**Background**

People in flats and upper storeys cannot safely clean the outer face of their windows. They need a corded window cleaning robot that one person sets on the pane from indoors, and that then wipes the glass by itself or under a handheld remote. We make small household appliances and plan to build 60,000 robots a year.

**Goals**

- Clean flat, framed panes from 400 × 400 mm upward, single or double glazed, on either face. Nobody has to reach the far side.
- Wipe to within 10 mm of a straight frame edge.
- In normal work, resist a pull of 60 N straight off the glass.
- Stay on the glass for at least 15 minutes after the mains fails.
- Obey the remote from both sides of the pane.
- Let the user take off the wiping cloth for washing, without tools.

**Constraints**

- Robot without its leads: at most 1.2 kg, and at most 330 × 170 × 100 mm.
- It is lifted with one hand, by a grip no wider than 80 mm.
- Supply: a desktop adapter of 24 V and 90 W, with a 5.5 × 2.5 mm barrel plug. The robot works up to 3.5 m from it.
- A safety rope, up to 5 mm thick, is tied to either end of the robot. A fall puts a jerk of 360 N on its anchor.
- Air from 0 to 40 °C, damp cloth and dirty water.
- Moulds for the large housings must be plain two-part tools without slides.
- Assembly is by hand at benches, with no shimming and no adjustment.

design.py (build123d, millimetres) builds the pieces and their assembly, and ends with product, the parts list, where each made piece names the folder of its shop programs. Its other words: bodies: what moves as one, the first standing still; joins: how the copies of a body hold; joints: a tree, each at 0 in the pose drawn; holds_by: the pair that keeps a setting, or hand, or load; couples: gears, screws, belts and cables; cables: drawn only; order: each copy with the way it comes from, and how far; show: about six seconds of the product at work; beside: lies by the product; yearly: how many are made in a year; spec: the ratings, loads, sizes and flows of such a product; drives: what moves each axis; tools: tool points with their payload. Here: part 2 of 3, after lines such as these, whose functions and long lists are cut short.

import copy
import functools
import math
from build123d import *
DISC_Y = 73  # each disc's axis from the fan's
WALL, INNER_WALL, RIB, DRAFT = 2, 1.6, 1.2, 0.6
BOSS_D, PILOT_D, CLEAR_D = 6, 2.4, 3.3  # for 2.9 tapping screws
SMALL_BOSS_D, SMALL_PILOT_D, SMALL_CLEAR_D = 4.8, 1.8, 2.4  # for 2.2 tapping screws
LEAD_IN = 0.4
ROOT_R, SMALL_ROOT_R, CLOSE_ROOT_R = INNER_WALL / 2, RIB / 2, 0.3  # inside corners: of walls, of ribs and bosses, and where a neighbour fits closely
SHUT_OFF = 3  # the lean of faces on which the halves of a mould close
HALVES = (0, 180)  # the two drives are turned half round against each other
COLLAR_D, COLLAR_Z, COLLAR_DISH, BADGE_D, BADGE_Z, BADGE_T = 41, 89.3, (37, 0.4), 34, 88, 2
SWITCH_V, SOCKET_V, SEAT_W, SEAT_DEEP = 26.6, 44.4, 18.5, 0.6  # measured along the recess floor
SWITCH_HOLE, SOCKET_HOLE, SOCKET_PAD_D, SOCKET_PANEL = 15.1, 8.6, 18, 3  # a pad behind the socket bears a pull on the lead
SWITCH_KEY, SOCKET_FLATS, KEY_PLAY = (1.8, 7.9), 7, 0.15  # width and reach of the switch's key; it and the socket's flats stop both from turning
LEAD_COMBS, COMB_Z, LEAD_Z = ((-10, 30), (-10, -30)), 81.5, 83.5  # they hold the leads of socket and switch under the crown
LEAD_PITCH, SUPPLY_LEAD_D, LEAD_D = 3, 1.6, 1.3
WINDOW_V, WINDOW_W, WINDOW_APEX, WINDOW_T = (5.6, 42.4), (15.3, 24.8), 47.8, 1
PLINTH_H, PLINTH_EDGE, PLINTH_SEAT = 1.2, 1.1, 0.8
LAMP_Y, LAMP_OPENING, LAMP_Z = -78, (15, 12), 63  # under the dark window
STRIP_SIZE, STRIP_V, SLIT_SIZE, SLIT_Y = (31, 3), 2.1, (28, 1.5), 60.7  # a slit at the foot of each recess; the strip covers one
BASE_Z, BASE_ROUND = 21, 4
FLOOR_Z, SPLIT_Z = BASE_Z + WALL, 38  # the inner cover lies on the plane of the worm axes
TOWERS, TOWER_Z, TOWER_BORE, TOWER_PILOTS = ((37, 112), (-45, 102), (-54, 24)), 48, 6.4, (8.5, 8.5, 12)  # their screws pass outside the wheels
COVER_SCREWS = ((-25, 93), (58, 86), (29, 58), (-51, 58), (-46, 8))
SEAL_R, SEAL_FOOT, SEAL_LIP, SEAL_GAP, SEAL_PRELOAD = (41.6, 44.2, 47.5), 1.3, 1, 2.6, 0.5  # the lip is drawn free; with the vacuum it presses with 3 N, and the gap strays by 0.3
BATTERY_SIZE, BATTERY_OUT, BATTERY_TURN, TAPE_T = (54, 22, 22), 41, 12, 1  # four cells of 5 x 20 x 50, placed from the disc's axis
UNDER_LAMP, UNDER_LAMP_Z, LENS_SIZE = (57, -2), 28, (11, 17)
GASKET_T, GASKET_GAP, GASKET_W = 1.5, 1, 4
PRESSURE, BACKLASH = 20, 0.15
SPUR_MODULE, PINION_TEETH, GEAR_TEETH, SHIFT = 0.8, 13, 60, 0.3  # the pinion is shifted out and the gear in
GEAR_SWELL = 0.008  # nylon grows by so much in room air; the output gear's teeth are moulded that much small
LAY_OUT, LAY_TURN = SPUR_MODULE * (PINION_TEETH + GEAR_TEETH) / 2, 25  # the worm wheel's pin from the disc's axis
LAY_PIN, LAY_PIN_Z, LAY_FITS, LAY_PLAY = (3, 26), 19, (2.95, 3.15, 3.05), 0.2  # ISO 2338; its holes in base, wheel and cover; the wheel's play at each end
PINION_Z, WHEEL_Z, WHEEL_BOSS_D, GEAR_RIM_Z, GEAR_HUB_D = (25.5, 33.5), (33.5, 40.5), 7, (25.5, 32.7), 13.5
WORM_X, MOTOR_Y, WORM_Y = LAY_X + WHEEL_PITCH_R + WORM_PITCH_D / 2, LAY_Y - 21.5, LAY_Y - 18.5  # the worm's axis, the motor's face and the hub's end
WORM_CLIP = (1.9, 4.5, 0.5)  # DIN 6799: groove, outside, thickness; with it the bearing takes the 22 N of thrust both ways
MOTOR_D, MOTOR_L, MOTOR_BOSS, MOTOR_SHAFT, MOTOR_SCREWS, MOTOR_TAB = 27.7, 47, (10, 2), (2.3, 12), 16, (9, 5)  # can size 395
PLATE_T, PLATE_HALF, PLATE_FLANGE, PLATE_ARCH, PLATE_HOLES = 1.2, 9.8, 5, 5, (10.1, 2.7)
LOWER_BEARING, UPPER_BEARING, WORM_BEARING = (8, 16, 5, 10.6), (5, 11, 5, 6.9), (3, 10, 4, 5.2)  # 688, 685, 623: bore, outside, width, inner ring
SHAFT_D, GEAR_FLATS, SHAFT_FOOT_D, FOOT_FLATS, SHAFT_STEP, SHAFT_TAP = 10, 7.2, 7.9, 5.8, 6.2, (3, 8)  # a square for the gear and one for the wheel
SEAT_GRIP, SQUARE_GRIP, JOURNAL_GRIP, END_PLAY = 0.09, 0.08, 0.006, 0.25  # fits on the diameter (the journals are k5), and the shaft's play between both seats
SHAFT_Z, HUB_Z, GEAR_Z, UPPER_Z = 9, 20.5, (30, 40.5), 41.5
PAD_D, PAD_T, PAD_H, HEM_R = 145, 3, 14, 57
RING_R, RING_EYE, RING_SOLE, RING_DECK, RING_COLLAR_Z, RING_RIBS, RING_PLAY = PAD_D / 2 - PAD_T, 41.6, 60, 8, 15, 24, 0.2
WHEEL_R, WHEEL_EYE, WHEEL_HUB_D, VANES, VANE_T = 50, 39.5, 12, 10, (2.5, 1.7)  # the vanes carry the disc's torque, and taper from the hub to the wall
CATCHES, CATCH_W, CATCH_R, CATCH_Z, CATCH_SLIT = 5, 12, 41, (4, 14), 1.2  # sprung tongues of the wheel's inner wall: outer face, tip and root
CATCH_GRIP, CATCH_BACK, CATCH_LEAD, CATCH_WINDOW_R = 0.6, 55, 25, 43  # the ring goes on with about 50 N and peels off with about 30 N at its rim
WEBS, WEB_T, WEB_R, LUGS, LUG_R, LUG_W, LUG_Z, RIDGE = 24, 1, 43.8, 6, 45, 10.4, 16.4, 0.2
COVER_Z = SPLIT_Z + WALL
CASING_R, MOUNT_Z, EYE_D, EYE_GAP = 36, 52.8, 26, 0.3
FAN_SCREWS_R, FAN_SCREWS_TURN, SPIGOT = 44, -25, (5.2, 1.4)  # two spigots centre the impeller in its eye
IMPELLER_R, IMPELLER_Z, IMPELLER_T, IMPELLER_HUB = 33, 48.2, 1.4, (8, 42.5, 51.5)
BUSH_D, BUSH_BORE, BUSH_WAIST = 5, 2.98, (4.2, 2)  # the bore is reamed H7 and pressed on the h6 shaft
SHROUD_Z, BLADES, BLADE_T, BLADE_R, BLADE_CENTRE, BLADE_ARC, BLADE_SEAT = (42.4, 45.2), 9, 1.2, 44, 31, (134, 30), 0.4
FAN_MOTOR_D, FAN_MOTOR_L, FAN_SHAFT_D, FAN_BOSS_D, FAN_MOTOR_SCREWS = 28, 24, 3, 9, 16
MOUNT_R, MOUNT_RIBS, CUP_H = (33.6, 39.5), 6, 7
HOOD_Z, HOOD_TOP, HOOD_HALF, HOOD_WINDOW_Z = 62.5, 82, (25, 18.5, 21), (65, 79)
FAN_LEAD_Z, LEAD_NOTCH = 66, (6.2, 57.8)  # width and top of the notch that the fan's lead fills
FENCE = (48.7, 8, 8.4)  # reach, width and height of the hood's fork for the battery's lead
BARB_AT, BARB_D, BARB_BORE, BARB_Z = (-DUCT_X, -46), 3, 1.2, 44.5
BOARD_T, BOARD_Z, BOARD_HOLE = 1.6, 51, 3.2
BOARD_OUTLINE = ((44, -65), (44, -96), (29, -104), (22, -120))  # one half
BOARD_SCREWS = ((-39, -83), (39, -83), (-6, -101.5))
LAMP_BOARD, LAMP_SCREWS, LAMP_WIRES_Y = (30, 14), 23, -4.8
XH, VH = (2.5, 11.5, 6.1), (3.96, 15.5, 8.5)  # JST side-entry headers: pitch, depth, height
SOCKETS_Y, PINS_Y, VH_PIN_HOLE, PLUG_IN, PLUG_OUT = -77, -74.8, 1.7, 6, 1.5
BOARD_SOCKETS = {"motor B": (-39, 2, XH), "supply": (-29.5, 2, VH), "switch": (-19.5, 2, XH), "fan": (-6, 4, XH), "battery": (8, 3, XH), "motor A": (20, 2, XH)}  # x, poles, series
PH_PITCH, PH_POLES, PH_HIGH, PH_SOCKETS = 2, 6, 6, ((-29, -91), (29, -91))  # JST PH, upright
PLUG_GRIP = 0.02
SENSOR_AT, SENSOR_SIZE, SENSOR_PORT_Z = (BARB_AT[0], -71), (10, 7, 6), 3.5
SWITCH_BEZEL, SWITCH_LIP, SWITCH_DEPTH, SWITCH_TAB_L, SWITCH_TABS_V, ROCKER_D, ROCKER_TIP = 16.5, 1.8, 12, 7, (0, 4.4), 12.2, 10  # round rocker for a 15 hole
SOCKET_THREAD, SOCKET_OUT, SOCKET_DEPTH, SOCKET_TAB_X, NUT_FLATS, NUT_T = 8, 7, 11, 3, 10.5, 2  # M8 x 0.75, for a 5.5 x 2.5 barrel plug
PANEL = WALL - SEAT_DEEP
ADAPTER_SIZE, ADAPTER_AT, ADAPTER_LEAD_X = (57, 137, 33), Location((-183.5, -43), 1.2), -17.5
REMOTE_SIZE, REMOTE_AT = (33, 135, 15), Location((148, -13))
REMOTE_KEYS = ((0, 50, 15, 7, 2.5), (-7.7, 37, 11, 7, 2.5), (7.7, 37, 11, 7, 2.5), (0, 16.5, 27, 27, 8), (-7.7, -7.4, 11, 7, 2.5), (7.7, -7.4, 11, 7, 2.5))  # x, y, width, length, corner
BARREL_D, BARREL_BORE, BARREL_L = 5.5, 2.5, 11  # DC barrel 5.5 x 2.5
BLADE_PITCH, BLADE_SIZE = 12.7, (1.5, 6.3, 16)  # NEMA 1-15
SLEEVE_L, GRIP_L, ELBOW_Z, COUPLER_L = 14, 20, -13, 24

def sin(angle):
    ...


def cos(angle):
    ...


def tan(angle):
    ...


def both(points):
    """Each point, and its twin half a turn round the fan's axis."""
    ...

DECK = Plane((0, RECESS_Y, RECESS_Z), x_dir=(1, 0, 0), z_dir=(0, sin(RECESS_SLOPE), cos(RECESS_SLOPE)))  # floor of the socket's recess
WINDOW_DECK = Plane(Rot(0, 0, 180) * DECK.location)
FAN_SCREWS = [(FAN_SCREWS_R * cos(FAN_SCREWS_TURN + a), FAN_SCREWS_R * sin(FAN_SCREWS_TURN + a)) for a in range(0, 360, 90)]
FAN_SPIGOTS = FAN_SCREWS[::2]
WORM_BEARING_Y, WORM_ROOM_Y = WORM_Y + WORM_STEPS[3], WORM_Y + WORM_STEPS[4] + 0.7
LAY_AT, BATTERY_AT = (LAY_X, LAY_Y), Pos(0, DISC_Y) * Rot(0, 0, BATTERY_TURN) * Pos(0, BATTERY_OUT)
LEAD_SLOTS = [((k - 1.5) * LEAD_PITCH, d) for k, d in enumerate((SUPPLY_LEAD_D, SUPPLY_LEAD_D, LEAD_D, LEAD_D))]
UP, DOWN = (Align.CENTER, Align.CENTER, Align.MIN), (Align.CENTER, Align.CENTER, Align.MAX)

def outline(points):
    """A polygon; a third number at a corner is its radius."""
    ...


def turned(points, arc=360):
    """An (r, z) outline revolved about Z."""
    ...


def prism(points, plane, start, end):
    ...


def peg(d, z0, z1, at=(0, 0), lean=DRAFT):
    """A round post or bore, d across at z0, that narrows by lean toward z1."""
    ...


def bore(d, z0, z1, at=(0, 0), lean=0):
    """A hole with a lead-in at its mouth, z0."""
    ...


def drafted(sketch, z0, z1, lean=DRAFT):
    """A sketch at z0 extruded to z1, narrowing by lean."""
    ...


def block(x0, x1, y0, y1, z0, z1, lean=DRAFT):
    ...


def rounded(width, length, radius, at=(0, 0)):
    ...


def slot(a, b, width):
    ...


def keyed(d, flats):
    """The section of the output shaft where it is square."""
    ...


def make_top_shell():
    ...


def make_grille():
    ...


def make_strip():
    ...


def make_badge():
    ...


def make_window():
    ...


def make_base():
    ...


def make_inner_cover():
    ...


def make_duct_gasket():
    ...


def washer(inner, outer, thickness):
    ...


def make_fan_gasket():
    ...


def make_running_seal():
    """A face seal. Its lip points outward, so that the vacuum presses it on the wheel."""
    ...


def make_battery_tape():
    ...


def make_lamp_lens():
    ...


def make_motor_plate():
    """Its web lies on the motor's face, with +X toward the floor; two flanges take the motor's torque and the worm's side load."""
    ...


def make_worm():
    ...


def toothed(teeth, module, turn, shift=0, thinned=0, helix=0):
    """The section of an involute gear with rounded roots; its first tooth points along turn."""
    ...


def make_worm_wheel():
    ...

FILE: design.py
def make_output_gear():
    (low, high), hub, module = GEAR_RIM_Z, GEAR_HUB_D / 2, SPUR_MODULE / (1 + GEAR_SWELL)
    rim, web = module * (GEAR_TEETH / 2 - SHIFT - 4), high - WALL
    with BuildPart() as gear:
        add(drafted(toothed(GEAR_TEETH, module, LAY_TURN, -SHIFT, BACKLASH), low, high, 0))
        add(turned([(0, low), (rim + 0.1, low), (rim, web, 0.8), (0, web)]), mode=Mode.SUBTRACT)
        add(turned([(0, GEAR_Z[0]), (hub, GEAR_Z[0]), (hub + 0.8, web), (hub + 0.8, high), (hub, high + 0.8), (hub - 0.1, GEAR_Z[1]), (0, GEAR_Z[1])]))
        add(drafted(keyed(SHAFT_D - SQUARE_GRIP, GEAR_FLATS - SQUARE_GRIP), *GEAR_Z, 0), mode=Mode.SUBTRACT)
        add(drafted(keyed(SHAFT_D + 0.6, GEAR_FLATS + 0.6), GEAR_Z[0], GEAR_Z[0] + 1, 30), mode=Mode.SUBTRACT)
    return gear.part


def shaft_profile():
    """The output shaft's two halves, each from its end to its largest diameter."""
    top, seat, r = UPPER_Z + UPPER_BEARING[2], FLOOR_Z + LOWER_BEARING[2], SHAFT_D / 2
    upper, lower, foot = (UPPER_BEARING[0] + JOURNAL_GRIP) / 2, (LOWER_BEARING[0] + JOURNAL_GRIP) / 2, SHAFT_FOOT_D / 2
    return ([(upper - LEAD_IN, top), (upper, top - LEAD_IN), (upper, UPPER_Z), (SHAFT_STEP / 2, UPPER_Z), (SHAFT_STEP / 2, GEAR_Z[1]), (r - LEAD_IN, GEAR_Z[1]), (r, GEAR_Z[1] - LEAD_IN)],
            [(foot - LEAD_IN, SHAFT_Z), (foot, SHAFT_Z + LEAD_IN), (foot, FLOOR_Z - 1), (lower, FLOOR_Z - 0.5), (lower, seat), (r, seat)])


def make_output_shaft():
    upper, lower = shaft_profile()
    with BuildPart() as shaft:
        add(turned([(0, upper[0][1]), *upper, *lower[::-1], (0, SHAFT_Z)]))
        for flats, (z0, z1) in ((FOOT_FLATS, (SHAFT_Z, HUB_Z + 0.3)), (GEAR_FLATS, GEAR_Z)):
            with PolarLocations(0, 4):
                add(block(-SHAFT_D, SHAFT_D, flats / 2, SHAFT_D, z0, z1, 0), mode=Mode.SUBTRACT)
        add(peg(SHAFT_TAP[0], SHAFT_Z, SHAFT_Z + SHAFT_TAP[1], lean=0), mode=Mode.SUBTRACT)
        add(turned([(0, SHAFT_Z), (1.25, SHAFT_Z), (1.25, SHAFT_Z + SHAFT_TAP[1] + 2), (0, SHAFT_Z + SHAFT_TAP[1] + 2 + 1.25 / tan(59))]), mode=Mode.SUBTRACT)  # tap drill
    return shaft.part


# Discs

def catch_back(r):
    """The height of a catch's back, which bears on the lower edge of the ring's eye."""
    return RING_DECK - WALL - (r - RING_EYE) / tan(CATCH_BACK)


def catch_barb():
    crest, tip, foot = RING_EYE + CATCH_GRIP, CATCH_Z[0], SHAFT_Z - WALL
    nose = crest - (catch_back(crest) - 0.3 - tip) * tan(CATCH_LEAD)
    section = [(WHEEL_EYE, foot), (WHEEL_EYE + 0.6, tip), (nose, tip), (crest, catch_back(crest) - 0.3), (crest, catch_back(crest)), (CATCH_R, catch_back(CATCH_R)), (CATCH_R, foot)]
    return turned(section) & block(0, WHEEL_R, -CATCH_W / 2 - 1, CATCH_W / 2 + 1, tip, foot, 0)


def catch_slits():
    return [block(WHEEL_EYE - 1.5, CATCH_WINDOW_R, s * (CATCH_W / 2), s * (CATCH_W / 2 + CATCH_SLIT), CATCH_Z[1], CATCH_Z[0] - 1, -SHUT_OFF) for s in (1, -1)]


def catch_window():
    """The way through the land by which the mould reaches a catch's back; its sides run on from the catch's."""
    crest, top = RING_EYE + CATCH_GRIP, BASE_Z - SEAL_GAP
    foot, half = CATCH_WINDOW_R - (top - catch_back(crest)) * tan(SHUT_OFF), CATCH_W / 2 - (CATCH_Z[1] - CATCH_Z[0]) * tan(SHUT_OFF)
    section = [(CATCH_R, catch_back(CATCH_R)), (crest, catch_back(crest)), (foot, catch_back(crest)), (CATCH_WINDOW_R, top), (CATCH_R - 0.12, top)]
    return turned(section) & block(0, WHEEL_R, -half, half, CATCH_Z[0], top, -SHUT_OFF)


def make_vaned_wheel():
    top, r, eye = BASE_Z - SEAL_GAP, WHEEL_R, WHEEL_EYE
    land, foot, web = top - 1.8, SHAFT_Z - WALL, WEB_T / 2
    vane = [(WHEEL_HUB_D / 2 - 1, VANE_T[0] / 2), (eye + 0.6, VANE_T[1] / 2)]
    with BuildPart() as wheel:
        add(turned([(eye, foot), (eye + INNER_WALL, foot), (eye + INNER_WALL + 0.15, land, 0.5), (r - 1.7, land, 0.4), (r - 1.6, RING_DECK), (r - 0.5, RING_DECK), (r - 0.1, RING_DECK + 1), (r, top - 0.6), (r - 0.6, top), (eye + 0.2, top)]))
        add(peg(WHEEL_HUB_D, foot, HUB_Z))
        with PolarLocations(0, VANES):
            add(drafted(outline([*vane, *[(x, -y) for x, y in vane[::-1]]]), foot, land))
        fillet([e for e in wheel.edges(Select.NEW) if abs((e % 0.5).Z) > 0.9], SMALL_ROOT_R)  # both ends of each vane
        with PolarLocations(0, WEBS, 180 / WEBS):  # the ring's lugs drop between any of these; their feet are ridges
            ridge = [(0, RING_DECK + 0.4, RIDGE), (web, RING_DECK + 1.1), (web + 0.08, land + 0.5), (-web - 0.08, land + 0.5), (-web, RING_DECK + 1.1)]
            add(prism(ridge, Plane.YZ, eye, r) & block(WEB_R, r - 1.5, -WEB_T, WEB_T, land + 0.5, RING_DECK))
        with PolarLocations(0, CATCHES, 180 / VANES):
            add(catch_barb())
            add([*catch_slits(), catch_window()], mode=Mode.SUBTRACT)
        add(drafted(keyed(SHAFT_FOOT_D - SQUARE_GRIP, FOOT_FLATS - SQUARE_GRIP), SHAFT_Z, HUB_Z, 0), mode=Mode.SUBTRACT)
        add(drafted(keyed(SHAFT_FOOT_D + 0.6, FOOT_FLATS + 0.6), HUB_Z, HUB_Z - 1, 30), mode=Mode.SUBTRACT)
        add(peg(CLEAR_D, foot, SHAFT_Z, lean=-DRAFT), mode=Mode.SUBTRACT)
    return wheel.part


def make_pad_ring():
    inner, outer, rim, half = WHEEL_R + RING_PLAY, WHEEL_R + 1.8, PAD_H - PAD_T, LUG_W / 2
    with BuildPart() as ring:
        add(turned([(RING_EYE, RING_DECK - WALL), (outer, RING_DECK - WALL), (RING_SOLE, PAD_T), (RING_R, PAD_T, 2), (RING_R, PAD_T + 2.5), (RING_R - 0.15, rim - 0.8), (RING_R - 0.9, rim), (RING_R - 1.6, rim), (RING_R - 1.9, PAD_T + WALL, 0.5), (RING_SOLE + 0.3, PAD_T + WALL),
                    (outer + 0.2, RING_DECK, ROOT_R), (outer, RING_COLLAR_Z), (inner + 0.5, RING_COLLAR_Z), (inner, RING_COLLAR_Z - 1), (inner - 0.1, RING_DECK, SMALL_ROOT_R), (RING_EYE + tan(CATCH_LEAD), RING_DECK), (RING_EYE, RING_DECK - 1)]))
        with PolarLocations(0, RING_RIBS):
            add(prism([(outer - 0.5, RING_DECK - 1), (RING_SOLE, PAD_T + 1), (RING_R - 1, PAD_T + 1), (RING_R - 1, rim - 0.5), (outer - 0.5, rim - 0.5)], Plane.XZ, -1, 1) & block(0, RING_R, -RIB / 2, RIB / 2, rim, PAD_T, -1))
        with PolarLocations(0, LUGS):  # each ends in a ridge, so that it finds its way between the wheel's webs
            gable = [(-half, RING_DECK - 0.5), (half, RING_DECK - 0.5), (half - 0.1, LUG_Z - 4.2), (0, LUG_Z, RIDGE), (0.1 - half, LUG_Z - 4.2)]
            add(prism(gable, Plane.YZ, RING_EYE, WHEEL_R) & block(LUG_R, LUG_R + INNER_WALL, -LUG_W, LUG_W, RING_DECK - 0.5, LUG_Z, 1))
    return ring.part


def make_pad():
    r = PAD_D / 2
    with BuildPart() as pad:
        add(turned([(0, 0), (r, 0, 2 + PAD_T), (r, PAD_H, 2 + PAD_T), (HEM_R, PAD_H), (HEM_R, PAD_H - PAD_T, PAD_T - 0.1), (r - PAD_T, PAD_H - PAD_T, 2), (r - PAD_T, PAD_T, 2), (0, PAD_T)]))
    return pad.part


# Fan

def shroud_face(drop=0):
    """The cone on which the blades end, from the eye to the rim."""
    return [(EYE_D / 2 + IMPELLER_T, SHROUD_Z[0] - drop), (IMPELLER_R, SHROUD_Z[1] - drop)]


def blades(play=0):
    """Backward-swept blades, each an arc, sunk into the shroud by their seat."""
    (r0, z0), (r1, z1) = shroud_face(BLADE_SEAT)
    top = IMPELLER_Z + 0.5
    with BuildSketch() as section:
        SlotArc(CenterArc((BLADE_CENTRE, 0), BLADE_R, *BLADE_ARC, mode=Mode.PRIVATE), BLADE_T + 2 * play)
    with BuildPart() as blade:
        add(drafted(section.sketch, z0, top, -1))
        add(turned([(r0, z0), (r1, z1), (r1, top), (r0, top)], 180), mode=Mode.INTERSECT)
    return [copy.deepcopy(blade.part).rotate(Axis.Z, k * 360 / BLADES) for k in range(BLADES)]


def bush_profile():
    """The impeller's insert, from its top to its foot; the plastic fills the waist."""
    (_, nose, top), r, waist_r = IMPELLER_HUB, BUSH_D / 2, BUSH_WAIST[0] / 2
    upper, lower = (top + nose + BUSH_WAIST[1]) / 2, (top + nose - BUSH_WAIST[1]) / 2
    return [(r, top), (r, upper), (waist_r, upper), (waist_r, lower), (r, lower), (r, nose)]


def bush_blank():
    _, nose, top = IMPELLER_HUB
    return turned([(0, top), *bush_profile(), (0, nose)])


def make_impeller_bush():
    _, nose, top = IMPELLER_HUB
    with BuildPart() as bush:
        add(bush_blank())
        add(bore(BUSH_BORE, top, nose), mode=Mode.SUBTRACT)
    return bush.part


def make_impeller():
    hub, nose, top = IMPELLER_HUB
    with BuildPart() as impeller:
        add(turned([(0, nose), (hub / 2 - 0.2, nose, 0.5), (hub / 2, IMPELLER_Z, 1.5), (IMPELLER_R, IMPELLER_Z), (IMPELLER_R, IMPELLER_Z + IMPELLER_T), (hub / 2, IMPELLER_Z + IMPELLER_T, 0.5), (hub / 2 - 0.1, top), (0, top)]))
        add(blades())
        fillet([e for e in impeller.edges(Select.NEW) if abs(e.center().Z - IMPELLER_Z) < 0.01], SMALL_ROOT_R)
        add(bush_blank(), mode=Mode.SUBTRACT)
    return impeller.part


def make_impeller_shroud():
    eye, neck = EYE_D / 2, SPLIT_Z
    with BuildPart() as shroud:
        add(turned([(eye, neck), (eye + 0.05, SHROUD_Z[0], 1), *shroud_face(), *shroud_face(IMPELLER_T)[::-1], (eye + IMPELLER_T - 0.05, neck)]))
        add(blades(0.08), mode=Mode.SUBTRACT)
    return shroud.part


def fan_ears(spigots=()):
    with BuildSketch() as ears:
        for x, y in FAN_SCREWS:
            add(slot((x * 0.88, y * 0.88), (x, y), BOSS_D + 2))
            with Locations((x, y)):
                Circle((SPIGOT[0] + 0.15 if (x, y) in spigots else CLEAR_D) / 2, mode=Mode.SUBTRACT)
        Circle(MOUNT_R[1] - 1, mode=Mode.SUBTRACT)
    return ears.sketch


def make_fan_mount():
    (inner, outer), top, cup = MOUNT_R, MOUNT_Z + WALL, FAN_MOTOR_D / 2 + 0.15
    spigot = outer - INNER_WALL - 0.3
    with BuildPart() as mount:
        add(turned([(inner + 0.1, MOUNT_Z - 1.8), (inner + RIB - 0.1, MOUNT_Z - 1.8), (inner + RIB, MOUNT_Z, SMALL_ROOT_R), (outer, MOUNT_Z), (outer, top), (spigot, top, CLOSE_ROOT_R), (spigot - 0.1, top + 1), (spigot - 0.5, top + 1.5), (spigot - 1.4, top + 1.5), (spigot - 1.5, top, SMALL_ROOT_R), (inner + 0.1, top), (inner, MOUNT_Z)]))
        add(turned([(FAN_BOSS_D / 2 + 0.05, MOUNT_Z), (cup + WALL, MOUNT_Z), (cup + WALL - 0.1, MOUNT_Z + CUP_H), (cup + 0.5, MOUNT_Z + CUP_H), (cup + 0.1, MOUNT_Z + CUP_H - 0.6), (cup, top, ROOT_R), (FAN_BOSS_D / 2 + 0.05, top)]))
        with PolarLocations(0, MOUNT_RIBS):
            add(prism([(cup + 1, MOUNT_Z), (spigot - 1, MOUNT_Z), (spigot - 1, top + 1.5), (cup + 1, MOUNT_Z + CUP_H - 1)], Plane.XZ, -1, 1) & block(0, outer, -0.9, 0.9, MOUNT_Z, MOUNT_Z + CUP_H))
        extrude(Pos(0, 0, MOUNT_Z) * fan_ears(FAN_SPIGOTS), WALL, dir=(0, 0, 1))
        add([peg(PLATE_HOLES[1], MOUNT_Z, top, at, 0) for at in both([(FAN_MOTOR_SCREWS / 2, 0)])], mode=Mode.SUBTRACT)
    return mount.part


def hood_side(z):
    """The x of the hood's leaning side at height z."""
    return HOOD_HALF[0] + (HOOD_HALF[1] - HOOD_HALF[0]) * (z - HOOD_Z) / (HOOD_TOP - HOOD_Z)


def hood_body(inset):
    low, top, r = MOUNT_Z + WALL - inset, HOOD_TOP - inset, MOUNT_R[1] - inset
    with BuildPart() as part:
        add(prism([(s * (hood_side(z) - inset * 1.05), z) for s, z in ((-1, HOOD_Z - 3), (1, HOOD_Z - 3), (1, top), (-1, top))], Plane.XZ, -r, r))
        add(block(-r, r, inset - HOOD_HALF[2], HOOD_HALF[2] - inset, HOOD_Z - 3, HOOD_TOP, 1), mode=Mode.INTERSECT)
        fillet([e for e in part.edges() if e.center().Z > HOOD_Z], 2.2 - inset)
        add(turned([(0, low), (r + inset * tan(1), low), (r - 0.14, HOOD_Z - inset, 2.2 - inset), (0, HOOD_Z - inset)]))
        if not inset:
            fillet(part.edges(Select.NEW), ROOT_R)
    return part.part


def hood_windows():
    """Two toward each grille."""
    return [block(sx * (HOOD_HALF[1] - 3), sx * (HOOD_HALF[0] + 1), sy * 1, sy * (HOOD_HALF[2] - 4), *HOOD_WINDOW_Z, lean=0) for sx in (1, -1) for sy in (1, -1)]


def lead_notch():
    wide, top = LEAD_NOTCH
    return block(-wide / 2, wide / 2, -MOUNT_R[1] - 1, -MOUNT_R[1] + 3, top, MOUNT_Z + WALL, -3)


def make_outlet_hood():
    low, (reach, wide, high) = MOUNT_Z + WALL, FENCE
    with BuildPart() as hood:
        add(hood_body(0))
        extrude(Pos(0, 0, low) * fan_ears(), WALL, dir=(0, 0, 1))
        add(block(MOUNT_R[1] - 1, reach, -wide / 2, wide / 2, low, low + WALL, 1))
        add(block(reach - INNER_WALL, reach, -wide / 2, wide / 2, low, low + high, 1))
        add(hood_body(INNER_WALL), mode=Mode.SUBTRACT)
        add([*hood_windows(), lead_notch()], mode=Mode.SUBTRACT)
    return hood.part


# Circuit boards, bare

def make_main_board():
    with BuildPart() as board:
        with BuildSketch():
            add(outline([*BOARD_OUTLINE, *[(-x, y) for x, y in BOARD_OUTLINE[::-1]]]))
            with Locations(*BOARD_SCREWS):
                Circle(BOARD_HOLE / 2, mode=Mode.SUBTRACT)
            with Locations([(x, PINS_Y) for x, _, series in BOARD_SOCKETS.values() if series == VH]), GridLocations(VH[0], 0, 2, 1):
                Circle(VH_PIN_HOLE / 2, mode=Mode.SUBTRACT)
        extrude(amount=BOARD_T)
    return board.part


def make_indicator_board():
    with BuildPart() as board:
        with BuildSketch():
            Rectangle(*LAMP_BOARD)
            with GridLocations(LAMP_SCREWS, 0, 2, 1):
                Circle(SMALL_CLEAR_D / 2, mode=Mode.SUBTRACT)
        extrude(amount=BOARD_T)
    return board.part


# Bought parts

def make_disc_motor():
    r, (boss, boss_h), (tab_y, tab_l) = MOTOR_D / 2, MOTOR_BOSS, MOTOR_TAB
    with BuildPart() as motor:
        add(turned([(0, boss_h), (boss / 2, boss_h), (boss / 2, 0), (r, 0, 0.9), (r, 5.5 - MOTOR_L), (r - 0.5, 5.5 - MOTOR_L), (r - 0.5, -MOTOR_L), (boss / 2, -MOTOR_L), (boss / 2, -MOTOR_L - boss_h), (0, -MOTOR_L - boss_h)]))
        with Locations((0, tab_y, -MOTOR_L), (0, -tab_y, -MOTOR_L)):
            Box(2.8, 0.4, tab_l, align=DOWN)
        add(peg(MOTOR_SHAFT[0] + 0.04, boss_h, -MOTOR_L - boss_h, lean=0), mode=Mode.SUBTRACT)
        add([peg(2.5, 0, -4, at, 0) for at in both([(MOTOR_SCREWS / 2, 0)])], mode=Mode.SUBTRACT)
    return motor.part


def motor_shaft(d, out, inside):
    """It reaches the motor's back, where an anvil bears it while worm or impeller is pressed on."""
    with BuildPart() as shaft:
        add(turned([(0, -inside), (d / 2, -inside), (d / 2, out - 0.6), (d / 2 - 0.3, out), (0, out)]))
    return shaft.part


def make_disc_motor_shaft():
    return motor_shaft(*MOTOR_SHAFT, MOTOR_L + MOTOR_BOSS[1])


def make_fan_motor():
    r = FAN_MOTOR_D / 2
    with BuildPart() as motor:
        add(turned([(0, WALL), (FAN_BOSS_D / 2, WALL), (FAN_BOSS_D / 2, 0), (r, 0, 0.8), (r, 5 - FAN_MOTOR_L), (r - 0.6, 5 - FAN_MOTOR_L), (r - 0.6, -FAN_MOTOR_L, 1), (0, -FAN_MOTOR_L)]))
        add(peg(FAN_SHAFT_D + 0.04, WALL, -FAN_MOTOR_L, lean=0), mode=Mode.SUBTRACT)
        add([peg(2.5, 0, -4, at, 0) for at in both([(FAN_MOTOR_SCREWS / 2, 0)])], mode=Mode.SUBTRACT)
    return motor.part


def make_fan_rotor():
    return motor_shaft(FAN_SHAFT_D, MOUNT_Z + WALL - IMPELLER_HUB[1], FAN_MOTOR_L)


def inner_ring(size):
    hole, _, width, ring = size
    return washer(hole / 2, ring / 2, width)


def outer_ring(size):
    _, outside, width, ring = size
    with BuildPart() as part:
        add(washer(ring / 2 + 0.2, outside / 2, width))
        chamfer(part.edges().filter_by(GeomType.CIRCLE).group_by(SortBy.RADIUS)[-1], 0.3)
    return part.part


def pan_screw(d, length, head, high, point):
    """A pan-head screw with a cross recess; point is the length of its tip."""
    tip = 0.1 * d if point > d / 2 else d / 2 - point
    with BuildPart() as screw:
        add(turned([(0, -length), (tip, -length), (d / 2, point - length), (d / 2, 0), (head / 2, 0), (head / 2, high, 0.5 * high), (0, high)]))
        with Locations((0, 0, high)), PolarLocations(0, 2, angular_range=180):
            Box(0.55 * head, 0.13 * head, 0.55 * high, align=DOWN, mode=Mode.SUBTRACT)
    return screw.part


def make_switch_body():
    r = 7.35
    with BuildPart() as body:
        add(turned([(0, SWITCH_LIP), (SWITCH_BEZEL / 2, SWITCH_LIP, 1), (SWITCH_BEZEL / 2, 0), (r, 0), (r, -SWITCH_DEPTH), (0, -SWITCH_DEPTH)]))
        for s in (1, -1):  # sprung wings
            add(prism([(s * x, z) for x, z in ((r - 1, -PANEL - 0.05), (r + 0.75, -PANEL - 0.05), (r + 0.75, -PANEL - 1), (r - 0.4, 1 - SWITCH_DEPTH), (r - 1, 1 - SWITCH_DEPTH))], Plane.XZ, -1.5, 1.5))
        add(block(-SWITCH_KEY[0] / 2, SWITCH_KEY[0] / 2, r - 1, SWITCH_KEY[1], 0, -PANEL - 2, 0))
        Sphere(ROCKER_D / 2 + 0.2, mode=Mode.SUBTRACT)
        with Locations([(0, v, -SWITCH_DEPTH) for v in SWITCH_TABS_V]):
            Box(2.8, 0.8, SWITCH_TAB_L, align=DOWN)
    return body.part


def make_switch_rocker():
    r = ROCKER_D / 2
    with BuildPart() as rocker:
        Sphere(r)
        add(Rot(-ROCKER_TIP, 0, 0) * prism([(-r - 1, -r / 2), (r + 1, -r / 2), (r + 1, 3.6), (0, 2.4, 10), (-r - 1, 3.6)], Plane.YZ, -r - 1, r + 1), mode=Mode.INTERSECT)
    return rocker.part


def make_dc_socket():
    r, back, floor = SOCKET_THREAD / 2, -SOCKET_PANEL, SOCKET_OUT - BARREL_L - 1.5
    with BuildPart() as socket:
        add(turned([(0, -SOCKET_DEPTH), (r + 0.5, -SOCKET_DEPTH), (r + 0.5, back - 2), (r + 1.5, back - 2), (r + 1.5, back), (r, back), (r, SOCKET_OUT - 0.4), (r - 0.4, SOCKET_OUT), (3.1, SOCKET_OUT), (2.85, SOCKET_OUT - 0.4), (2.85, floor), (1.2, floor), (1.2, SOCKET_OUT - 1.5, 1), (0, SOCKET_OUT - 1.5)]))
        add([block(s * SOCKET_FLATS / 2, s * SOCKET_THREAD, -r, r, back, SOCKET_OUT, 0) for s in (1, -1)], mode=Mode.SUBTRACT)
        with Locations((SOCKET_TAB_X, 0, -SOCKET_DEPTH), (-SOCKET_TAB_X, 0, -SOCKET_DEPTH)):
            Box(0.4, 2.5, 4, align=DOWN)
    return socket.part


def make_socket_nut():
    corner = NUT_FLATS / 2 / cos(30)
    with BuildPart() as nut:
        with BuildSketch():
            RegularPolygon(corner, 6, rotation=30)
            Circle(SOCKET_THREAD / 2, mode=Mode.SUBTRACT)
        extrude(amount=NUT_T)
        add(turned([(0, 0), (corner + 0.1, 0), (corner + 0.1, NUT_T - 0.6), (NUT_FLATS / 2 - 0.1, NUT_T), (0, NUT_T)]), mode=Mode.INTERSECT)
    return nut.part


def make_worm_clip():
    groove, outside, thickness = WORM_CLIP
    with BuildPart() as clip:
        add(washer(groove / 2, outside / 2, thickness))
        add(block(-outside, 0, 0.1 - groove / 2, groove / 2 - 0.1, 0, thickness, 0), mode=Mode.SUBTRACT)
    return clip.part


def make_wheel_pin():
    d, long = LAY_PIN
    with BuildPart() as pin:
        Cylinder(d / 2, long, align=UP)
        chamfer(pin.edges().filter_by(GeomType.CIRCLE), 0.3)
    return pin.part


def make_battery():
    with BuildPart() as pack:
        Box(*BATTERY_SIZE, align=UP)
        fillet(pack.edges(), 1.5)
    return pack.part


def side_plug(poles, series, play=0):
    pitch, deep, high = series
    half = (poles - 1) * pitch / 2 + 1.6 + play
    with BuildPart() as plug:
        add(block(-half, half, deep - PLUG_IN, deep + PLUG_OUT, 1 - play, high - 1 + play, 0))
        add(block(-0.8 - play, 0.8 + play, deep - PLUG_IN, deep + PLUG_OUT, high - 2, high - 0.5 + play, 0))  # key
    return plug.part


def side_header(poles, series):
    """Its back lies on y = 0 and its mouth faces +Y."""
    pitch, deep, high = series
    half = (poles - 1) * pitch / 2 + 2.45
    with BuildPart() as header:
        add(block(-half, half, 0, deep, 0, high, 0))
        add(side_plug(poles, series, -PLUG_GRIP), mode=Mode.SUBTRACT)
    return header.part

def make_ph_plug(play=0):
    half = (PH_POLES - 1) * PH_PITCH / 2 + 1.3 + play
    with BuildPart() as plug:
        add(block(-1.5 - play, 1.5 + play, -half, half, 1.5, PH_HIGH + 1.5, 0))
        add(block(1, 1.9, -1, 1, 1.5, PH_HIGH + 1.5, 0))  # key
    return plug.part


def make_ph_header():
    with BuildPart() as header:
        Box(4.8, (PH_POLES - 1) * PH_PITCH + 3.9, PH_HIGH, align=UP)
        add(make_ph_plug(-PLUG_GRIP), mode=Mode.SUBTRACT)
    return header.part


def make_pressure_sensor():
    with BuildPart() as sensor:
        Box(*SENSOR_SIZE, align=UP)
        with Locations(Location((0, SENSOR_SIZE[1] / 2, SENSOR_PORT_Z), (-90, 0, 0))):
            Cylinder(BARB_D / 2, 4, align=UP)
            Cylinder(BARB_BORE / 2, 4, align=UP, mode=Mode.SUBTRACT)
    return sensor.part


# The kit. Plugs point along their +Z.

def sleeve(d0, d1):
    """A ribbed strain relief from z = 0 down."""
    ribs = [(d0 / 2 + (d1 - d0) / 2 * k / 4, -SLEEVE_L * k / 5) for k in range(5)]
    return turned([(0, 0), *[p for r, z in ribs for p in ((r - 0.9, z), (r - 0.9, z - 0.9), (r, z - 0.9), (r, z - SLEEVE_L / 5))], (0, -SLEEVE_L)])


def grip_rings(d, places):
    """Shallow grooves round a plug of that diameter."""
    return [Pos(0, 0, z) * washer(d / 2 - 0.3, d, 0.5) for z in places]


def make_adapter():
    wide, long, high = ADAPTER_SIZE
    with BuildPart() as adapter:
        extrude(rounded(wide, long, 3), high)
        fillet(adapter.edges().filter_by(Plane.XY), 1.5)
        with BuildSketch(Plane.XY.offset(high / 2 - 0.4)):  # the seam between its halves
            Rectangle(wide + 2, long + 2)
            RectangleRounded(wide - 1, long - 1, 2.5, mode=Mode.SUBTRACT)
        extrude(amount=0.8, mode=Mode.SUBTRACT)
        extrude(Pos(0, 0, high - 0.4) * slot((-23.5, 48), (-20.5, 48), 2.5), 1, mode=Mode.SUBTRACT)  # pilot lamp
        add(Pos(ADAPTER_LEAD_X, long / 2 - 0.5, high / 2) * Rot(90, 0, 0) * sleeve(12, 8))
        with BuildSketch(Plane.XZ.offset(long / 2)):  # IEC 60320 C8 inlet
            with Locations((-4.3, high / 2), (4.3, high / 2)):
                Circle(4.5)
                Circle(1.2, mode=Mode.SUBTRACT)
        extrude(amount=-15, mode=Mode.SUBTRACT)
    return adapter.part


def make_barrel():
    return washer(BARREL_BORE / 2, BARREL_D / 2, BARREL_L)


def make_straight_plug():
    with BuildPart() as plug:
        add(turned([(0, 0), (4.5, 0, 0.8), (4.5, -GRIP_L, 1.5), (0, -GRIP_L)]))
        add(grip_rings(9, [k - GRIP_L + 5 for k in range(6)]), mode=Mode.SUBTRACT)
        add(Pos(0, 0, -GRIP_L) * sleeve(7.5, 5.5))
    return plug.part


def make_locking_barrel():
    with BuildPart() as barrel:
        with BuildSketch(Plane.XY.offset(2)):  # knurled collar, M8 x 0.75
            Circle(6)
            with PolarLocations(6, 30):
                Rectangle(0.6, 0.6, rotation=45, mode=Mode.SUBTRACT)
        extrude(amount=7)
        add(washer(BARREL_BORE / 2, BARREL_D / 2, BARREL_L + 6))
        add(peg(SOCKET_THREAD, 9, 5, lean=0) - peg(BARREL_D, 9, 5, lean=0), mode=Mode.SUBTRACT)
    return barrel.part


def make_angled_plug():
    with BuildPart() as plug:
        add(turned([(0, 0), (5.5, 0, 0.8), (5.5, ELBOW_Z + 3), (5, ELBOW_Z + 2.5), (5, ELBOW_Z - 5, 1), (0, ELBOW_Z - 5)]))
        add(grip_rings(10, [ELBOW_Z - 3 + 1.6 * k for k in range(3)]), mode=Mode.SUBTRACT)
        add(Pos(-6, 0, ELBOW_Z) * Rot(0, 90, 0) * sleeve(8.5, 6))
        add(Pos(0, 0, ELBOW_Z) * Rot(0, 90, 0) * peg(9, 0, -6, lean=0))
    return plug.part


def make_coupler():
    with BuildPart() as coupler:
        add(turned([(0, 0), (5.5, 0, 0.8), (6, 6 - COUPLER_L, 8), (4.2, -COUPLER_L), (0, -COUPLER_L)]))
        add(grip_rings(11.4, (-7, -9)), mode=Mode.SUBTRACT)
        add(Pos(0, 0, -COUPLER_L) * sleeve(8, 5.5))
    return coupler.part


def make_mains_plug():
    with BuildPart() as plug:
        extrude(rounded(28, 16, 3), -5)
        fillet(plug.edges().filter_by(Plane.XY), 1)
        add(prism([(-10.5, -4), (10.5, -4), (9.5, -22, 6), (4.5, -23), (-4.5, -23), (-9.5, -22, 6)], Plane.XZ, -6.5, 6.5))
        add(block(-3.5, 3.5, -7, 7, -5, -22, 0))  # a ribbed band for the fingers
        with Locations([(0, s * 7, -7 - k) for s in (1, -1) for k in range(15)]):
            Box(7, 0.6, 0.5, mode=Mode.SUBTRACT)
        add(Pos(0, 0, -23) * sleeve(11, 8))
    return plug.part


def make_mains_blade():
    with BuildPart() as blade:
        Box(*BLADE_SIZE, align=UP)
        fillet(blade.edges().filter_by(Axis.X).group_by(Axis.Z)[-1], 2.5)
        with Locations(Location((0, 0, BLADE_SIZE[2] - 4), (0, 90, 0))):
            Cylinder(1.6, 3, mode=Mode.SUBTRACT)
    return blade.part


def make_mains_connector():
    with BuildPart() as connector:  # IEC 60320 C7
        with BuildSketch():
            with GridLocations(8.6, 0, 2, 1):
                Circle(4.4)
                Circle(1.3, mode=Mode.SUBTRACT)
        extrude(amount=14)
        extrude(rounded(18, 10, 4), -14)
        add(Pos(0, 0, -14) * sleeve(9, 7))
    return connector.part


def remote_keys(high):
    with BuildPart() as keys:
        for x, y, wide, long, corner in REMOTE_KEYS:
            extrude(Pos(0, 0, REMOTE_SIZE[2] - 2) * rounded(wide, long, corner, (x, y)), high)
    return keys.part


def remote_mat():
    return block(-14, 14, -12, 55, REMOTE_SIZE[2] - 3, REMOTE_SIZE[2] - 2, 0)


def make_remote_case():
    with BuildPart() as case:
        extrude(rounded(*REMOTE_SIZE[:2], 2), REMOTE_SIZE[2])
        fillet(case.edges().filter_by(Plane.XY), 1)
        add([remote_keys(3), remote_mat()], mode=Mode.SUBTRACT)
    return case.part


def make_remote_keypad():
    with BuildPart() as keypad:
        add([remote_keys(3.2), remote_mat()])
        fillet(keypad.edges().group_by(Axis.Z)[-1], 0.5)
        with BuildSketch(Plane.XY.offset(REMOTE_SIZE[2] + 0.4)):  # the gap round the centre key
            with Locations(REMOTE_KEYS[3][:2]):
                RectangleRounded(14.5, 14.5, 5)
                RectangleRounded(13, 13, 4.3, mode=Mode.SUBTRACT)
        extrude(amount=1, mode=Mode.SUBTRACT)
    return keypad.part


# Where things stand

def lying(x, y, z, heading):
    """A plug on its side; it points along heading, in degrees from +X."""
    return Plane((x, y, z), x_dir=(sin(heading), -cos(heading), 0), z_dir=(cos(heading), sin(heading), 0)).location


def along_drive(y):
    return Plane((WORM_X, y, SPLIT_Z), x_dir=(0, 0, -1), z_dir=(0, 1, 0)).location


FLIP = Rot(180, 0, 0)
SIDES = [Rot(0, 0, turn) for turn in HALVES]
DISCS = [side * Pos(0, DISC_Y) for side in SIDES]
BOARD_TOP = BOARD_Z + BOARD_T
SWITCH_AT, SOCKET_AT = (DECK.location * Pos(0, v, -SEAT_DEEP) for v in (SWITCH_V, SOCKET_V))
FAN_MOTOR_AT = Pos(0, 0, MOUNT_Z + WALL) * FLIP
LAMPS_AT = [Pos(0, LAMP_Y, LAMP_Z - BOARD_T), Pos(*UNDER_LAMP, UNDER_LAMP_Z + BOARD_T) * Rot(0, 0, -90) * FLIP]
SOCKETS_AT = {name: Pos(x, SOCKETS_Y, BOARD_TOP) for name, (x, *_) in BOARD_SOCKETS.items()}
ADAPTER_PLUG_AT, MAINS_PLUG_AT, MAINS_CONNECTOR_AT = lying(-186, 13, ADAPTER_SIZE[2] + 4.5, -91), lying(-218.5, -199, 8, 174), lying(-45, -195, 5, 2)
ANGLED_PLUG_AT, COUPLER_AT = lying(175, -194, 6, 66), lying(129.5, -203.5, 6, -8)


def sockets(poles, series):
    return [SOCKETS_AT[name] for name, (_, *kind) in BOARD_SOCKETS.items() if kind == [poles, series]]


if __name__ == "__main__":
    grille, seal, indicator = make_grille(), make_running_seal(), make_indicator_board()
    motor, motor_axle, plate, worm, worm_wheel, shaft = make_disc_motor(), make_disc_motor_shaft(), make_motor_plate(), make_worm(), make_worm_wheel(), make_output_shaft()
    gear, wheel, ring, pad = make_output_gear(), make_vaned_wheel(), make_pad_ring(), make_pad()
    case_screw, fan_screw, board_screw = pan_screw(2.9, 9.5, 5.5, 2.4, 2.3), pan_screw(2.9, 13, 5.5, 2.4, 2.3), pan_screw(2.2, 6.5, 4.2, 1.8, 1.8)
    motor_screw, fan_motor_screw, wheel_screw = pan_screw(2.5, 4, 5, 2.1, 0.3), pan_screw(2.5, 5, 5, 2.1, 0.3), pan_screw(3, 8, 5.6, 2.4, 0.3)
    assembly = Compound(children=[
        Location() * make_base(),  # Base-1
        Location() * make_top_shell(),  # Top shell-1
        *[side * grille for side in SIDES],  # Grille
        WINDOW_DECK.location * Pos(0, STRIP_V, -PLINTH_SEAT) * make_strip(),  # Strip-1
        Pos(0, 0, BADGE_Z) * make_badge(),  # Badge-1
        WINDOW_DECK.location * Pos(0, 0, PLINTH_H - PLINTH_SEAT) * make_window(),  # Window-1
        SWITCH_AT * make_switch_body(),  # Switch-1
        SWITCH_AT * make_switch_rocker(),  # Rocker-1
        SOCKET_AT * make_dc_socket(),  # DC socket-1
        SOCKET_AT * make_socket_nut(),  # Socket nut-1
        Location() * make_inner_cover(),  # Inner cover-1
        Pos(0, 0, SPLIT_Z - GASKET_GAP) * make_duct_gasket(),  # Duct gasket-1
        *[side * along_drive(MOTOR_Y) * motor for side in SIDES],  # Disc motor
        *[side * along_drive(MOTOR_Y) * motor_axle for side in SIDES],  # Disc motor shaft
        *[side * along_drive(MOTOR_Y) * plate for side in SIDES],  # Motor plate
        *[side * along_drive(MOTOR_Y) * Pos(*at, PLATE_T) * motor_screw for side in SIDES for at in both([(MOTOR_SCREWS / 2, 0)])],  # Motor screw
        *[side * along_drive(WORM_Y) * worm for side in SIDES],  # Worm
        *[side * along_drive(WORM_BEARING_Y) * inner_ring(WORM_BEARING) for side in SIDES],  # Worm bearing inner
        *[side * along_drive(WORM_BEARING_Y) * outer_ring(WORM_BEARING) for side in SIDES],  # Worm bearing outer
        *[side * along_drive(WORM_BEARING_Y + WORM_BEARING[2]) * make_worm_clip() for side in SIDES],  # Worm clip
        *[side * Pos(*LAY_AT, LAY_PIN_Z) * make_wheel_pin() for side in SIDES],  # Wheel pin
        *[side * Pos(*LAY_AT) * worm_wheel for side in SIDES],  # Worm wheel
        *[disc * gear for disc in DISCS],  # Output gear
        *[disc * shaft for disc in DISCS],  # Output shaft
        *[disc * Pos(0, 0, FLOOR_Z) * inner_ring(LOWER_BEARING) for disc in DISCS],  # Lower bearing inner
        *[disc * Pos(0, 0, FLOOR_Z) * outer_ring(LOWER_BEARING) for disc in DISCS],  # Lower bearing outer
        *[disc * Pos(0, 0, UPPER_Z) * inner_ring(UPPER_BEARING) for disc in DISCS],  # Upper bearing inner
        *[disc * Pos(0, 0, UPPER_Z) * outer_ring(UPPER_BEARING) for disc in DISCS],  # Upper bearing outer
        *[disc * seal for disc in DISCS],  # Running seal
        *[disc * wheel for disc in DISCS],  # Vaned wheel
        *[disc * Pos(0, 0, SHAFT_Z - WALL) * FLIP * wheel_screw for disc in DISCS],  # Wheel screw
        *[disc * ring for disc in DISCS],  # Pad ring
        *[disc * pad for disc in DISCS],  # Pad
        Pos(0, 0, MOUNT_Z - GASKET_T) * make_fan_gasket(),  # Fan gasket-1
        Location() * make_fan_mount(),  # Fan mount-1
        FAN_MOTOR_AT * make_fan_motor(),  # Fan motor-1
        FAN_MOTOR_AT * make_fan_rotor(),  # Fan rotor-1
        *[FAN_MOTOR_AT * Pos(*at, WALL) * fan_motor_screw for at in both([(FAN_MOTOR_SCREWS / 2, 0)])],  # Fan motor screw
        Location() * make_impeller_bush(),  # Impeller bush-1
        Location() * make_impeller(),  # Impeller-1
        Location() * make_impeller_shroud(),  # Impeller shroud-1
        Location() * make_outlet_hood(),  # Outlet hood-1
        *[Pos(*at, MOUNT_Z + 2 * WALL) * fan_screw for at in FAN_SCREWS],  # Fan screw
        BATTERY_AT * Pos(0, 0, FLOOR_Z) * make_battery_tape(),  # Battery tape-1
        BATTERY_AT * Pos(0, 0, FLOOR_Z + TAPE_T) * make_battery(),  # Battery-1
        Pos(0, 0, BOARD_Z) * make_main_board(),  # Main board-1
        *[at * side_header(2, VH) for at in sockets(2, VH)],  # Power header
        *[at * side_header(2, XH) for at in sockets(2, XH)],  # Two-pole header
        *[at * side_header(3, XH) for at in sockets(3, XH)],  # Battery header
        *[at * side_header(4, XH) for at in sockets(4, XH)],  # Fan header
        *[at * side_plug(2, VH) for at in sockets(2, VH)],  # Power plug
        *[at * side_plug(2, XH) for at in sockets(2, XH)],  # Two-pole plug
        *[at * side_plug(3, XH) for at in sockets(3, XH)],  # Battery plug
        *[at * side_plug(4, XH) for at in sockets(4, XH)],  # Fan plug
        *[Pos(*at, BOARD_TOP) * make_ph_header() for at in PH_SOCKETS],  # Indicator header
        *[Pos(*at, BOARD_TOP) * make_ph_plug() for at in PH_SOCKETS],  # Indicator plug
        Pos(*SENSOR_AT, BOARD_TOP) * make_pressure_sensor(),  # Pressure sensor-1
        *[at * indicator for at in LAMPS_AT],  # Indicator board
        Pos(*UNDER_LAMP, BASE_Z + PLINTH_SEAT - WINDOW_T) * make_lamp_lens(),  # Lamp lens-1
        *[at * Pos(*hole) * FLIP * board_screw for at in LAMPS_AT for hole in both([(LAMP_SCREWS / 2, 0)])],  # Indicator screw
        *[Pos(*at, COVER_Z) * case_screw for at in both(COVER_SCREWS)],  # Case screw
        *[Pos(*at, BOARD_TOP) * case_screw for at in BOARD_SCREWS],  # Case screw
        *[Pos(*at, TOWER_Z - WALL) * FLIP * case_screw for at in both(TOWERS)],  # Case screw
        ADAPTER_AT * make_adapter(),  # Adapter-1
        ADAPTER_PLUG_AT * make_straight_plug(),  # Adapter plug-1
        ADAPTER_PLUG_AT * make_barrel(),  # Adapter barrel-1
        MAINS_PLUG_AT * make_mains_plug(),  # Mains plug-1
        *[MAINS_PLUG_AT * Pos(*at) * make_mains_blade() for at in both([(BLADE_PITCH / 2, 0)])],  # Mains blade
        MAINS_CONNECTOR_AT * make_mains_connector(),  # Mains connector-1
        ANGLED_PLUG_AT * make_angled_plug(),  # Angled plug-1
        ANGLED_PLUG_AT * make_locking_barrel(),  # Locking barrel-1
        COUPLER_AT * make_coupler(),  # Coupler-1
        COUPLER_AT * washer(2.85, SOCKET_THREAD / 2 - 0.5, SOCKET_OUT),  # Coupler sleeve-1
        REMOTE_AT * make_remote_case(),  # Remote case-1
        REMOTE_AT * make_remote_keypad(),  # Remote keypad-1
    ])


# Wiring

def point(place, x=0, y=0, z=0):
    return tuple((place * Pos(x, y, z)).position)


def cable(d, finish, points, leaves=None, arrives=None):
    """A cable through points; at each it heads along the mean of its two runs."""
    points = [Vector(p) for p in points]
    runs = [(b - a).normalized() for a, b in zip(points, points[1:])]
    ways = [Vector(leaves or runs[0]), *((a + b).normalized() for a, b in zip(runs, runs[1:])), Vector(arrives or runs[-1])]
    return {"d": d, "finish": finish, "through": [["chassis", [round(v, 2) for v in p], [round(v, 3) for v in w]] for p, w in zip(points, ways)]}


def lead(socket, pole, colour, way, d=LEAD_D):
    """One core from its terminal, along way, into its pole of a plug on the main board."""
    _, poles, (pitch, deep, high) = BOARD_SOCKETS[socket]
    return cable(d, f"{colour} plastic", [*way, point(SOCKETS_AT[socket], (pole - (poles - 1) / 2) * pitch, deep + PLUG_OUT, high / 2)], arrives=(0, -1, 0))


def under_crown(lane):
    """One of the shell's four cores: through both combs, then in a loop that lets the shell be lifted by 80 before it is unplugged."""
    (x, far), (_, near) = LEAD_COMBS
    way = [(x, 58, 66.5, 1), (x, 48, 76, 1), (x, far + 5, LEAD_Z - 0.5, 1), (x, far, LEAD_Z, 1), (x, 0, LEAD_Z + 0.4, 1), (x, near, LEAD_Z, 1), (x, near - 4, LEAD_Z - 0.3, 1),
           (-4, -46, 80.5, 0.7), (13, -49, 78, 0.6), (23, -39, 75, 0.6), (14, -27, 71, 0.6), (-12, -27, 67, 0.6), (-24, -38, 65, 0.7), (-24.5, -50, 61, 1.2)]  # x, y, z, and how far the cores spread
    headings = [Vector(b[0] - a[0], b[1] - a[1]).normalized() for a, b in zip([way[0], *way[:-1]], [*way[1:], way[-1]])]
    return [(x - lane * spread * heading.Y, y + lane * spread * heading.X, z) for (x, y, z, spread), heading in zip(way, headings)]


def hank(centre, heading, lobes, d, floor):
    """A lead folded into loops. Each lobe: its angle from the heading, its length and its width."""
    points = []
    for k, (angle, long, wide) in enumerate(lobes):
        place, hand = Location((*centre, floor + d / 2 + k * d / 3), heading + angle), 1 if k % 2 else -1
        lane = (k % 3 - 1) * d
        shape = [(0, lane), (long * 0.35, 0.3 * wide), (long - wide / 2, wide / 2), (long, 0), (long - wide / 2, -wide / 2), (long * 0.35, -0.3 * wide)]
        points += [point(place, u, v * hand) for u, v in shape]
    return points


def twist_tie(centre, heading, wide, high):
    place = Location((*centre, high / 2), heading)
    return cable(1.6, "black plastic", [point(place, a / 200 - 1.8, wide / 2 * cos(a), (high / 2 - 0.8) * sin(a)) for a in range(90, 811, 45)])


def harness():
    """The cables inside the robot."""
    cores, fork = [], FENCE[0] - INNER_WALL
    for k, colour in enumerate(("red", "black")):
        s, tab = 2 * k - 1, MOTOR_Y - MOTOR_L - MOTOR_TAB[1]
        x = WORM_X + s * MOTOR_TAB[0]
        supply = [point(SOCKET_AT, s * SOCKET_TAB_X, 0, -SOCKET_DEPTH - 4), (-6 + 4 * s, 97 - 1.5 * s, 47.2), (-13 + s, 89, 49), (-14 + s, 72, 57)]
        switch = [point(SWITCH_AT, 0, SWITCH_TABS_V[1 - k], -SWITCH_DEPTH - SWITCH_TAB_L + 0.3), (-5.5 + 1.5 * s, 81.5 - 2 * s, 49.5), (-8 + 1.2 * s, 72, 56)]
        cores.append(lead("supply", k, colour, [*supply, *under_crown(LEAD_SLOTS[k][0])], SUPPLY_LEAD_D))
        cores.append(lead("switch", k, "red", [*switch, *under_crown(LEAD_SLOTS[2 + k][0])]))
        cores.append(lead("motor A", k, colour, [(x, tab, SPLIT_Z), (WORM_X + 7 * s, tab - 4, 41.5), (49 + s, -2, 46), (48 + s, -14, 48), (45.5 + s, -27, 51), (39 + s, -38, 58), (26 + s / 2, -50 - s, 58.5)]))
        cores.append(lead("motor B", k, colour, [(x - 2 * WORM_X, -tab, SPLIT_Z), (7 * s - WORM_X, 4 - tab, 42), (2 * s - 50, -7, 50), (s - 49.5, -16, 55), (s - 48, -32, 56), (s - 42, -50, 56)]))
    for k, colour in enumerate(("red", "white", "black")):
        s, end = 1.4 * (k - 1), BATTERY_SIZE[0] / 2
        cores.append(lead("battery", k, colour, [point(BATTERY_AT, end, s - 6, 41), point(BATTERY_AT, end + 3, s - 8.5, 43), (33 + s, 99, 48), (41 + s, 72, 58), (fork - 2.6 + s, 33, 61), (fork - 2.3 + s, 0, 61), (fork - 2.8 + s, -12, 61), (38 + s, -31, 62), (17 + s, -49 - s / 2, 61)]))
    for k, colour in enumerate(("red", "black", "blue", "yellow")):
        x, z = 1.5 * (k - 1.5), LEAD_NOTCH[1] - LEAD_D / 2 - 0.1
        cores.append(lead("fan", k, colour, [(x, -FAN_MOTOR_D / 2, FAN_LEAD_Z), (x, -17.3, 61.8), (x, -21.5, 58.3), (x, -33, z), (x, -MOUNT_R[1], z), (x - 4, -52, z - 0.5)]))
    (x0, y0), (x1, y1), plug, down = *PH_SOCKETS, BOARD_TOP + PH_HIGH + 1.5, (0, 0, -1)
    loop = [(19, -86, 62), (22, -70, 65), (18, -50, 69), (8, -39, 71), (-9, -39, 71), (-21, -50, 68), (-27, -68, 66)]  # slack, to lift the shell before it is unplugged
    cores.append(cable(1, "grey plastic", [point(LAMPS_AT[0], 0, LAMP_WIRES_Y), point(LAMPS_AT[0], 8, -11, -2.5), *loop, (x0, y0 + 6, plug + 4.5), (x0, y0, plug)], arrives=down))
    cores.append(cable(1, "grey plastic", [point(LAMPS_AT[1], 0, LAMP_WIRES_Y), point(LAMPS_AT[1], 0, LAMP_WIRES_Y, -4), (57, -8, 42), (52, -14, 44), (47, -25, 45), (47, -50, 48), (48, -74, 57), (x1 + 6, y1 + 2, plug + 4), (x1, y1, plug)], arrives=down))
    port = (SENSOR_AT[0], SENSOR_AT[1] + SENSOR_SIZE[1] / 2 + 4, BOARD_TOP + SENSOR_PORT_Z)
    tube = cable(4, "clear", [(*BARB_AT, BARB_Z), port], (0, 0, 1), (0, -1, 0))  # silicone 4 x 2.5; it is pushed over both nipples and drawn from tip to tip
    return [*cores, tube]


def kit_leads():
    relief, tail = ADAPTER_SIZE[1] / 2 + SLEEVE_L - 0.5, GRIP_L + SLEEVE_L
    ties = (-187, 85), (-86, -198), (104, -193)
    adapter = hank(ties[0], 90, ((13, 63, 24), (187, 52, 22), (7, 61, 26), (178, 42, 22), (-8, 47, 16), (192, 48, 28), (10, 57, 22), (186, 35, 20), (6, 55, 20)), 3.6, 0)
    mains = hank(ties[1], 0, ((0, 63, 22), (174, 66, 24), (-3, 58, 22), (178, 60, 16), (2, 60, 20), (172, 56, 15)), 4, 0)[::-1]
    extension = hank(ties[2], 0, ((-26, 60, 22), (170, 50, 16), (12, 54, 22), (195, 52, 18), (-23, 54, 20), (184, 54, 20), (18, 53, 22), (191, 49, 20), (7, 52, 20), (176, 45, 18), (14, 47, 20), (182, 52, 18)), 3.4, 0)
    return [cable(3.6, "black rubber", [point(ADAPTER_AT, ADAPTER_LEAD_X, relief, ADAPTER_SIZE[2] / 2), point(ADAPTER_AT, ADAPTER_LEAD_X + 1, relief + 6, ADAPTER_SIZE[2] / 2 - 1), *adapter, (*ties[0], 19), point(ADAPTER_PLUG_AT, z=-tail - 6), point(ADAPTER_PLUG_AT, z=-tail)]),
            cable(4, "black rubber", [point(MAINS_PLUG_AT, z=-23 - SLEEVE_L), point(MAINS_PLUG_AT, z=-33 - SLEEVE_L), (-130, -205, 9), (-87, -202, 13), (-45, -206, 13), (-28, -198, 13), (-45, -188, 13), (-87, -196, 13), *mains, point(MAINS_CONNECTOR_AT, z=-14 - SLEEVE_L)]),
            cable(3.4, "black rubber", [point(ANGLED_PLUG_AT, -6 - SLEEVE_L, 0, ELBOW_Z), point(ANGLED_PLUG_AT, -14 - SLEEVE_L, 0, ELBOW_Z), (122, -193, 12), (*ties[2], 17), *extension[::-1][:-1], (82, -192, 2), (66, -186, 3), (60, -194, 4), (68, -197, 5), point(COUPLER_AT, z=-COUPLER_L - SLEEVE_L - 8), point(COUPLER_AT, z=-COUPLER_L - SLEEVE_L)]),
            twist_tie(ties[0], 90, 17, 23), twist_tie(ties[1], 0, 17, 17), twist_tie(ties[2], 0, 27, 21)]


def copies(name, count, first=1):
    return [f"{name}-{k}" for k in range(first, first + count)]


def made(folder, material, finish):
    return {"folder": folder, "material": material, "finish": finish}


def bought(name, material, finish, grams, **more):
    return {"bought": name, "material": material, "finish": finish, "grams": grams, **more}


def tapped(spacing):
    return [{"male": False, "d": 2.5, "pitch": 0.45, "from": [x, 0, 0], "to": [x, 0, -4]} for x in (spacing / 2, -spacing / 2)]


def put(names, way=(0, 0, 1), travel=60, **more):
    return {"put": [names] if isinstance(names, str) else names, "from": list(way), "travel": travel, **more}


def drive_steps(k):
    s = 1 if k == 1 else -1
    front = (0, s, 0)

    def bearing(name):
        return [f"{name} bearing outer-{k}", f"{name} bearing inner-{k}"]

    return [
        {"group": f"shaft {k}", "steps": [{"put": [f"Output shaft-{k}"]}, put(f"Output gear-{k}", travel=25), put(bearing("Upper"), travel=10), put(bearing("Lower"), BELOW, 22)]},
        put(f"@shaft {k}"), put(f"Wheel pin-{k}"),
        {"group": f"motor {k}", "steps": [{"put": [f"Disc motor-{k}", f"Disc motor shaft-{k}"]}, put(f"Motor plate-{k}", front, 20), put(copies("Motor screw", 2, 2 * k - 1), front, 20),
                                          put(f"Worm-{k}", front, 20), put(bearing("Worm"), front, 12), put(f"Worm clip-{k}", BELOW, 10), put(f"Worm wheel-{k}", (-s, 0, 0), 10)]},
        put(f"@motor {k}"),  # worm and wheel are lowered together, in mesh
    ]


def disc_steps(k):
    return [put(f"Vaned wheel-{k}", BELOW, 25), put(f"Wheel screw-{k}", BELOW, 20),
            {"group": f"mop {k}", "steps": [{"put": [f"Pad ring-{k}"]}, {"put": [f"Pad-{k}"], "in_place": "opened"}]},  # the elastic hem is stretched over the ring
            put(f"@mop {k}", BELOW, 25)]


def disc_joins(k):
    pairs = (("Worm", "Disc motor shaft", "press"), ("Worm bearing inner", "Worm", "press"), ("Output gear", "Output shaft", "press"), ("Vaned wheel", "Output shaft", "press"),
             ("Lower bearing inner", "Output shaft", "press"), ("Upper bearing inner", "Output shaft", "press"),
             ("Pad ring", "Vaned wheel", "snap"),
             ("Wheel screw", "Output shaft", "glue"),  # a thread-locking patch on the screw
             ("Pad", "Pad ring", "clamp"))  # an elastic hem draws the cloth over the ring
    return [*([f"{a}-{k}", f"{b}-{k}", how] for a, b, how in pairs), [f"Lower bearing outer-{k}", "Base-1", "press"], [f"Upper bearing outer-{k}", "Inner cover-1", "press"], [f"Wheel pin-{k}", "Base-1", "press"],
            *([screw, f"Disc motor-{k}", "glue"] for screw in copies("Motor screw", 2, 2 * k - 1)), [f"Fan motor screw-{k}", "Fan motor-1", "glue"],  # thread-locking patches
            [f"Running seal-{k}", "Base-1", "glue"], [f"Grille-{k}", "Top shell-1", "snap"]]


BELOW, DECK_UP = (0, 0, -1), tuple(DECK.z_dir)
DISC_MOTOR = "brushed DC motor 395, 24 V 0.8 A, 16 mN m at 7800 rpm"  # a stock winding: 9500 rpm and 0.1 A free, 91 mN m and 4 A stalled
FAN_MOTOR = "brushless DC motor 28 x 24 with ball bearings and speed-regulating driver, 11 to 26 V, 2000 rpm/V, 20 mN m at 24000 rpm, 28000 rpm and 2.8 A at most"
SWITCH = "round rocker switch, keyed hole 15, on-off, 3 A"
ADAPTER = "desktop power adapter, 24 V 3.75 A 90 W, with lead and barrel plug 5.5 x 2.5"
MAINS_LEAD, DC_LEAD, REMOTE = "mains lead 1 m, NEMA 1-15P to IEC C7", "DC extension lead 4 m with locking angled plug 5.5 x 2.5", "infrared remote control, 10 keys"
HEADERS = ["Power header-1", *copies("Two-pole header", 3), "Battery header-1", "Fan header-1", *copies("Indicator header", 2)]
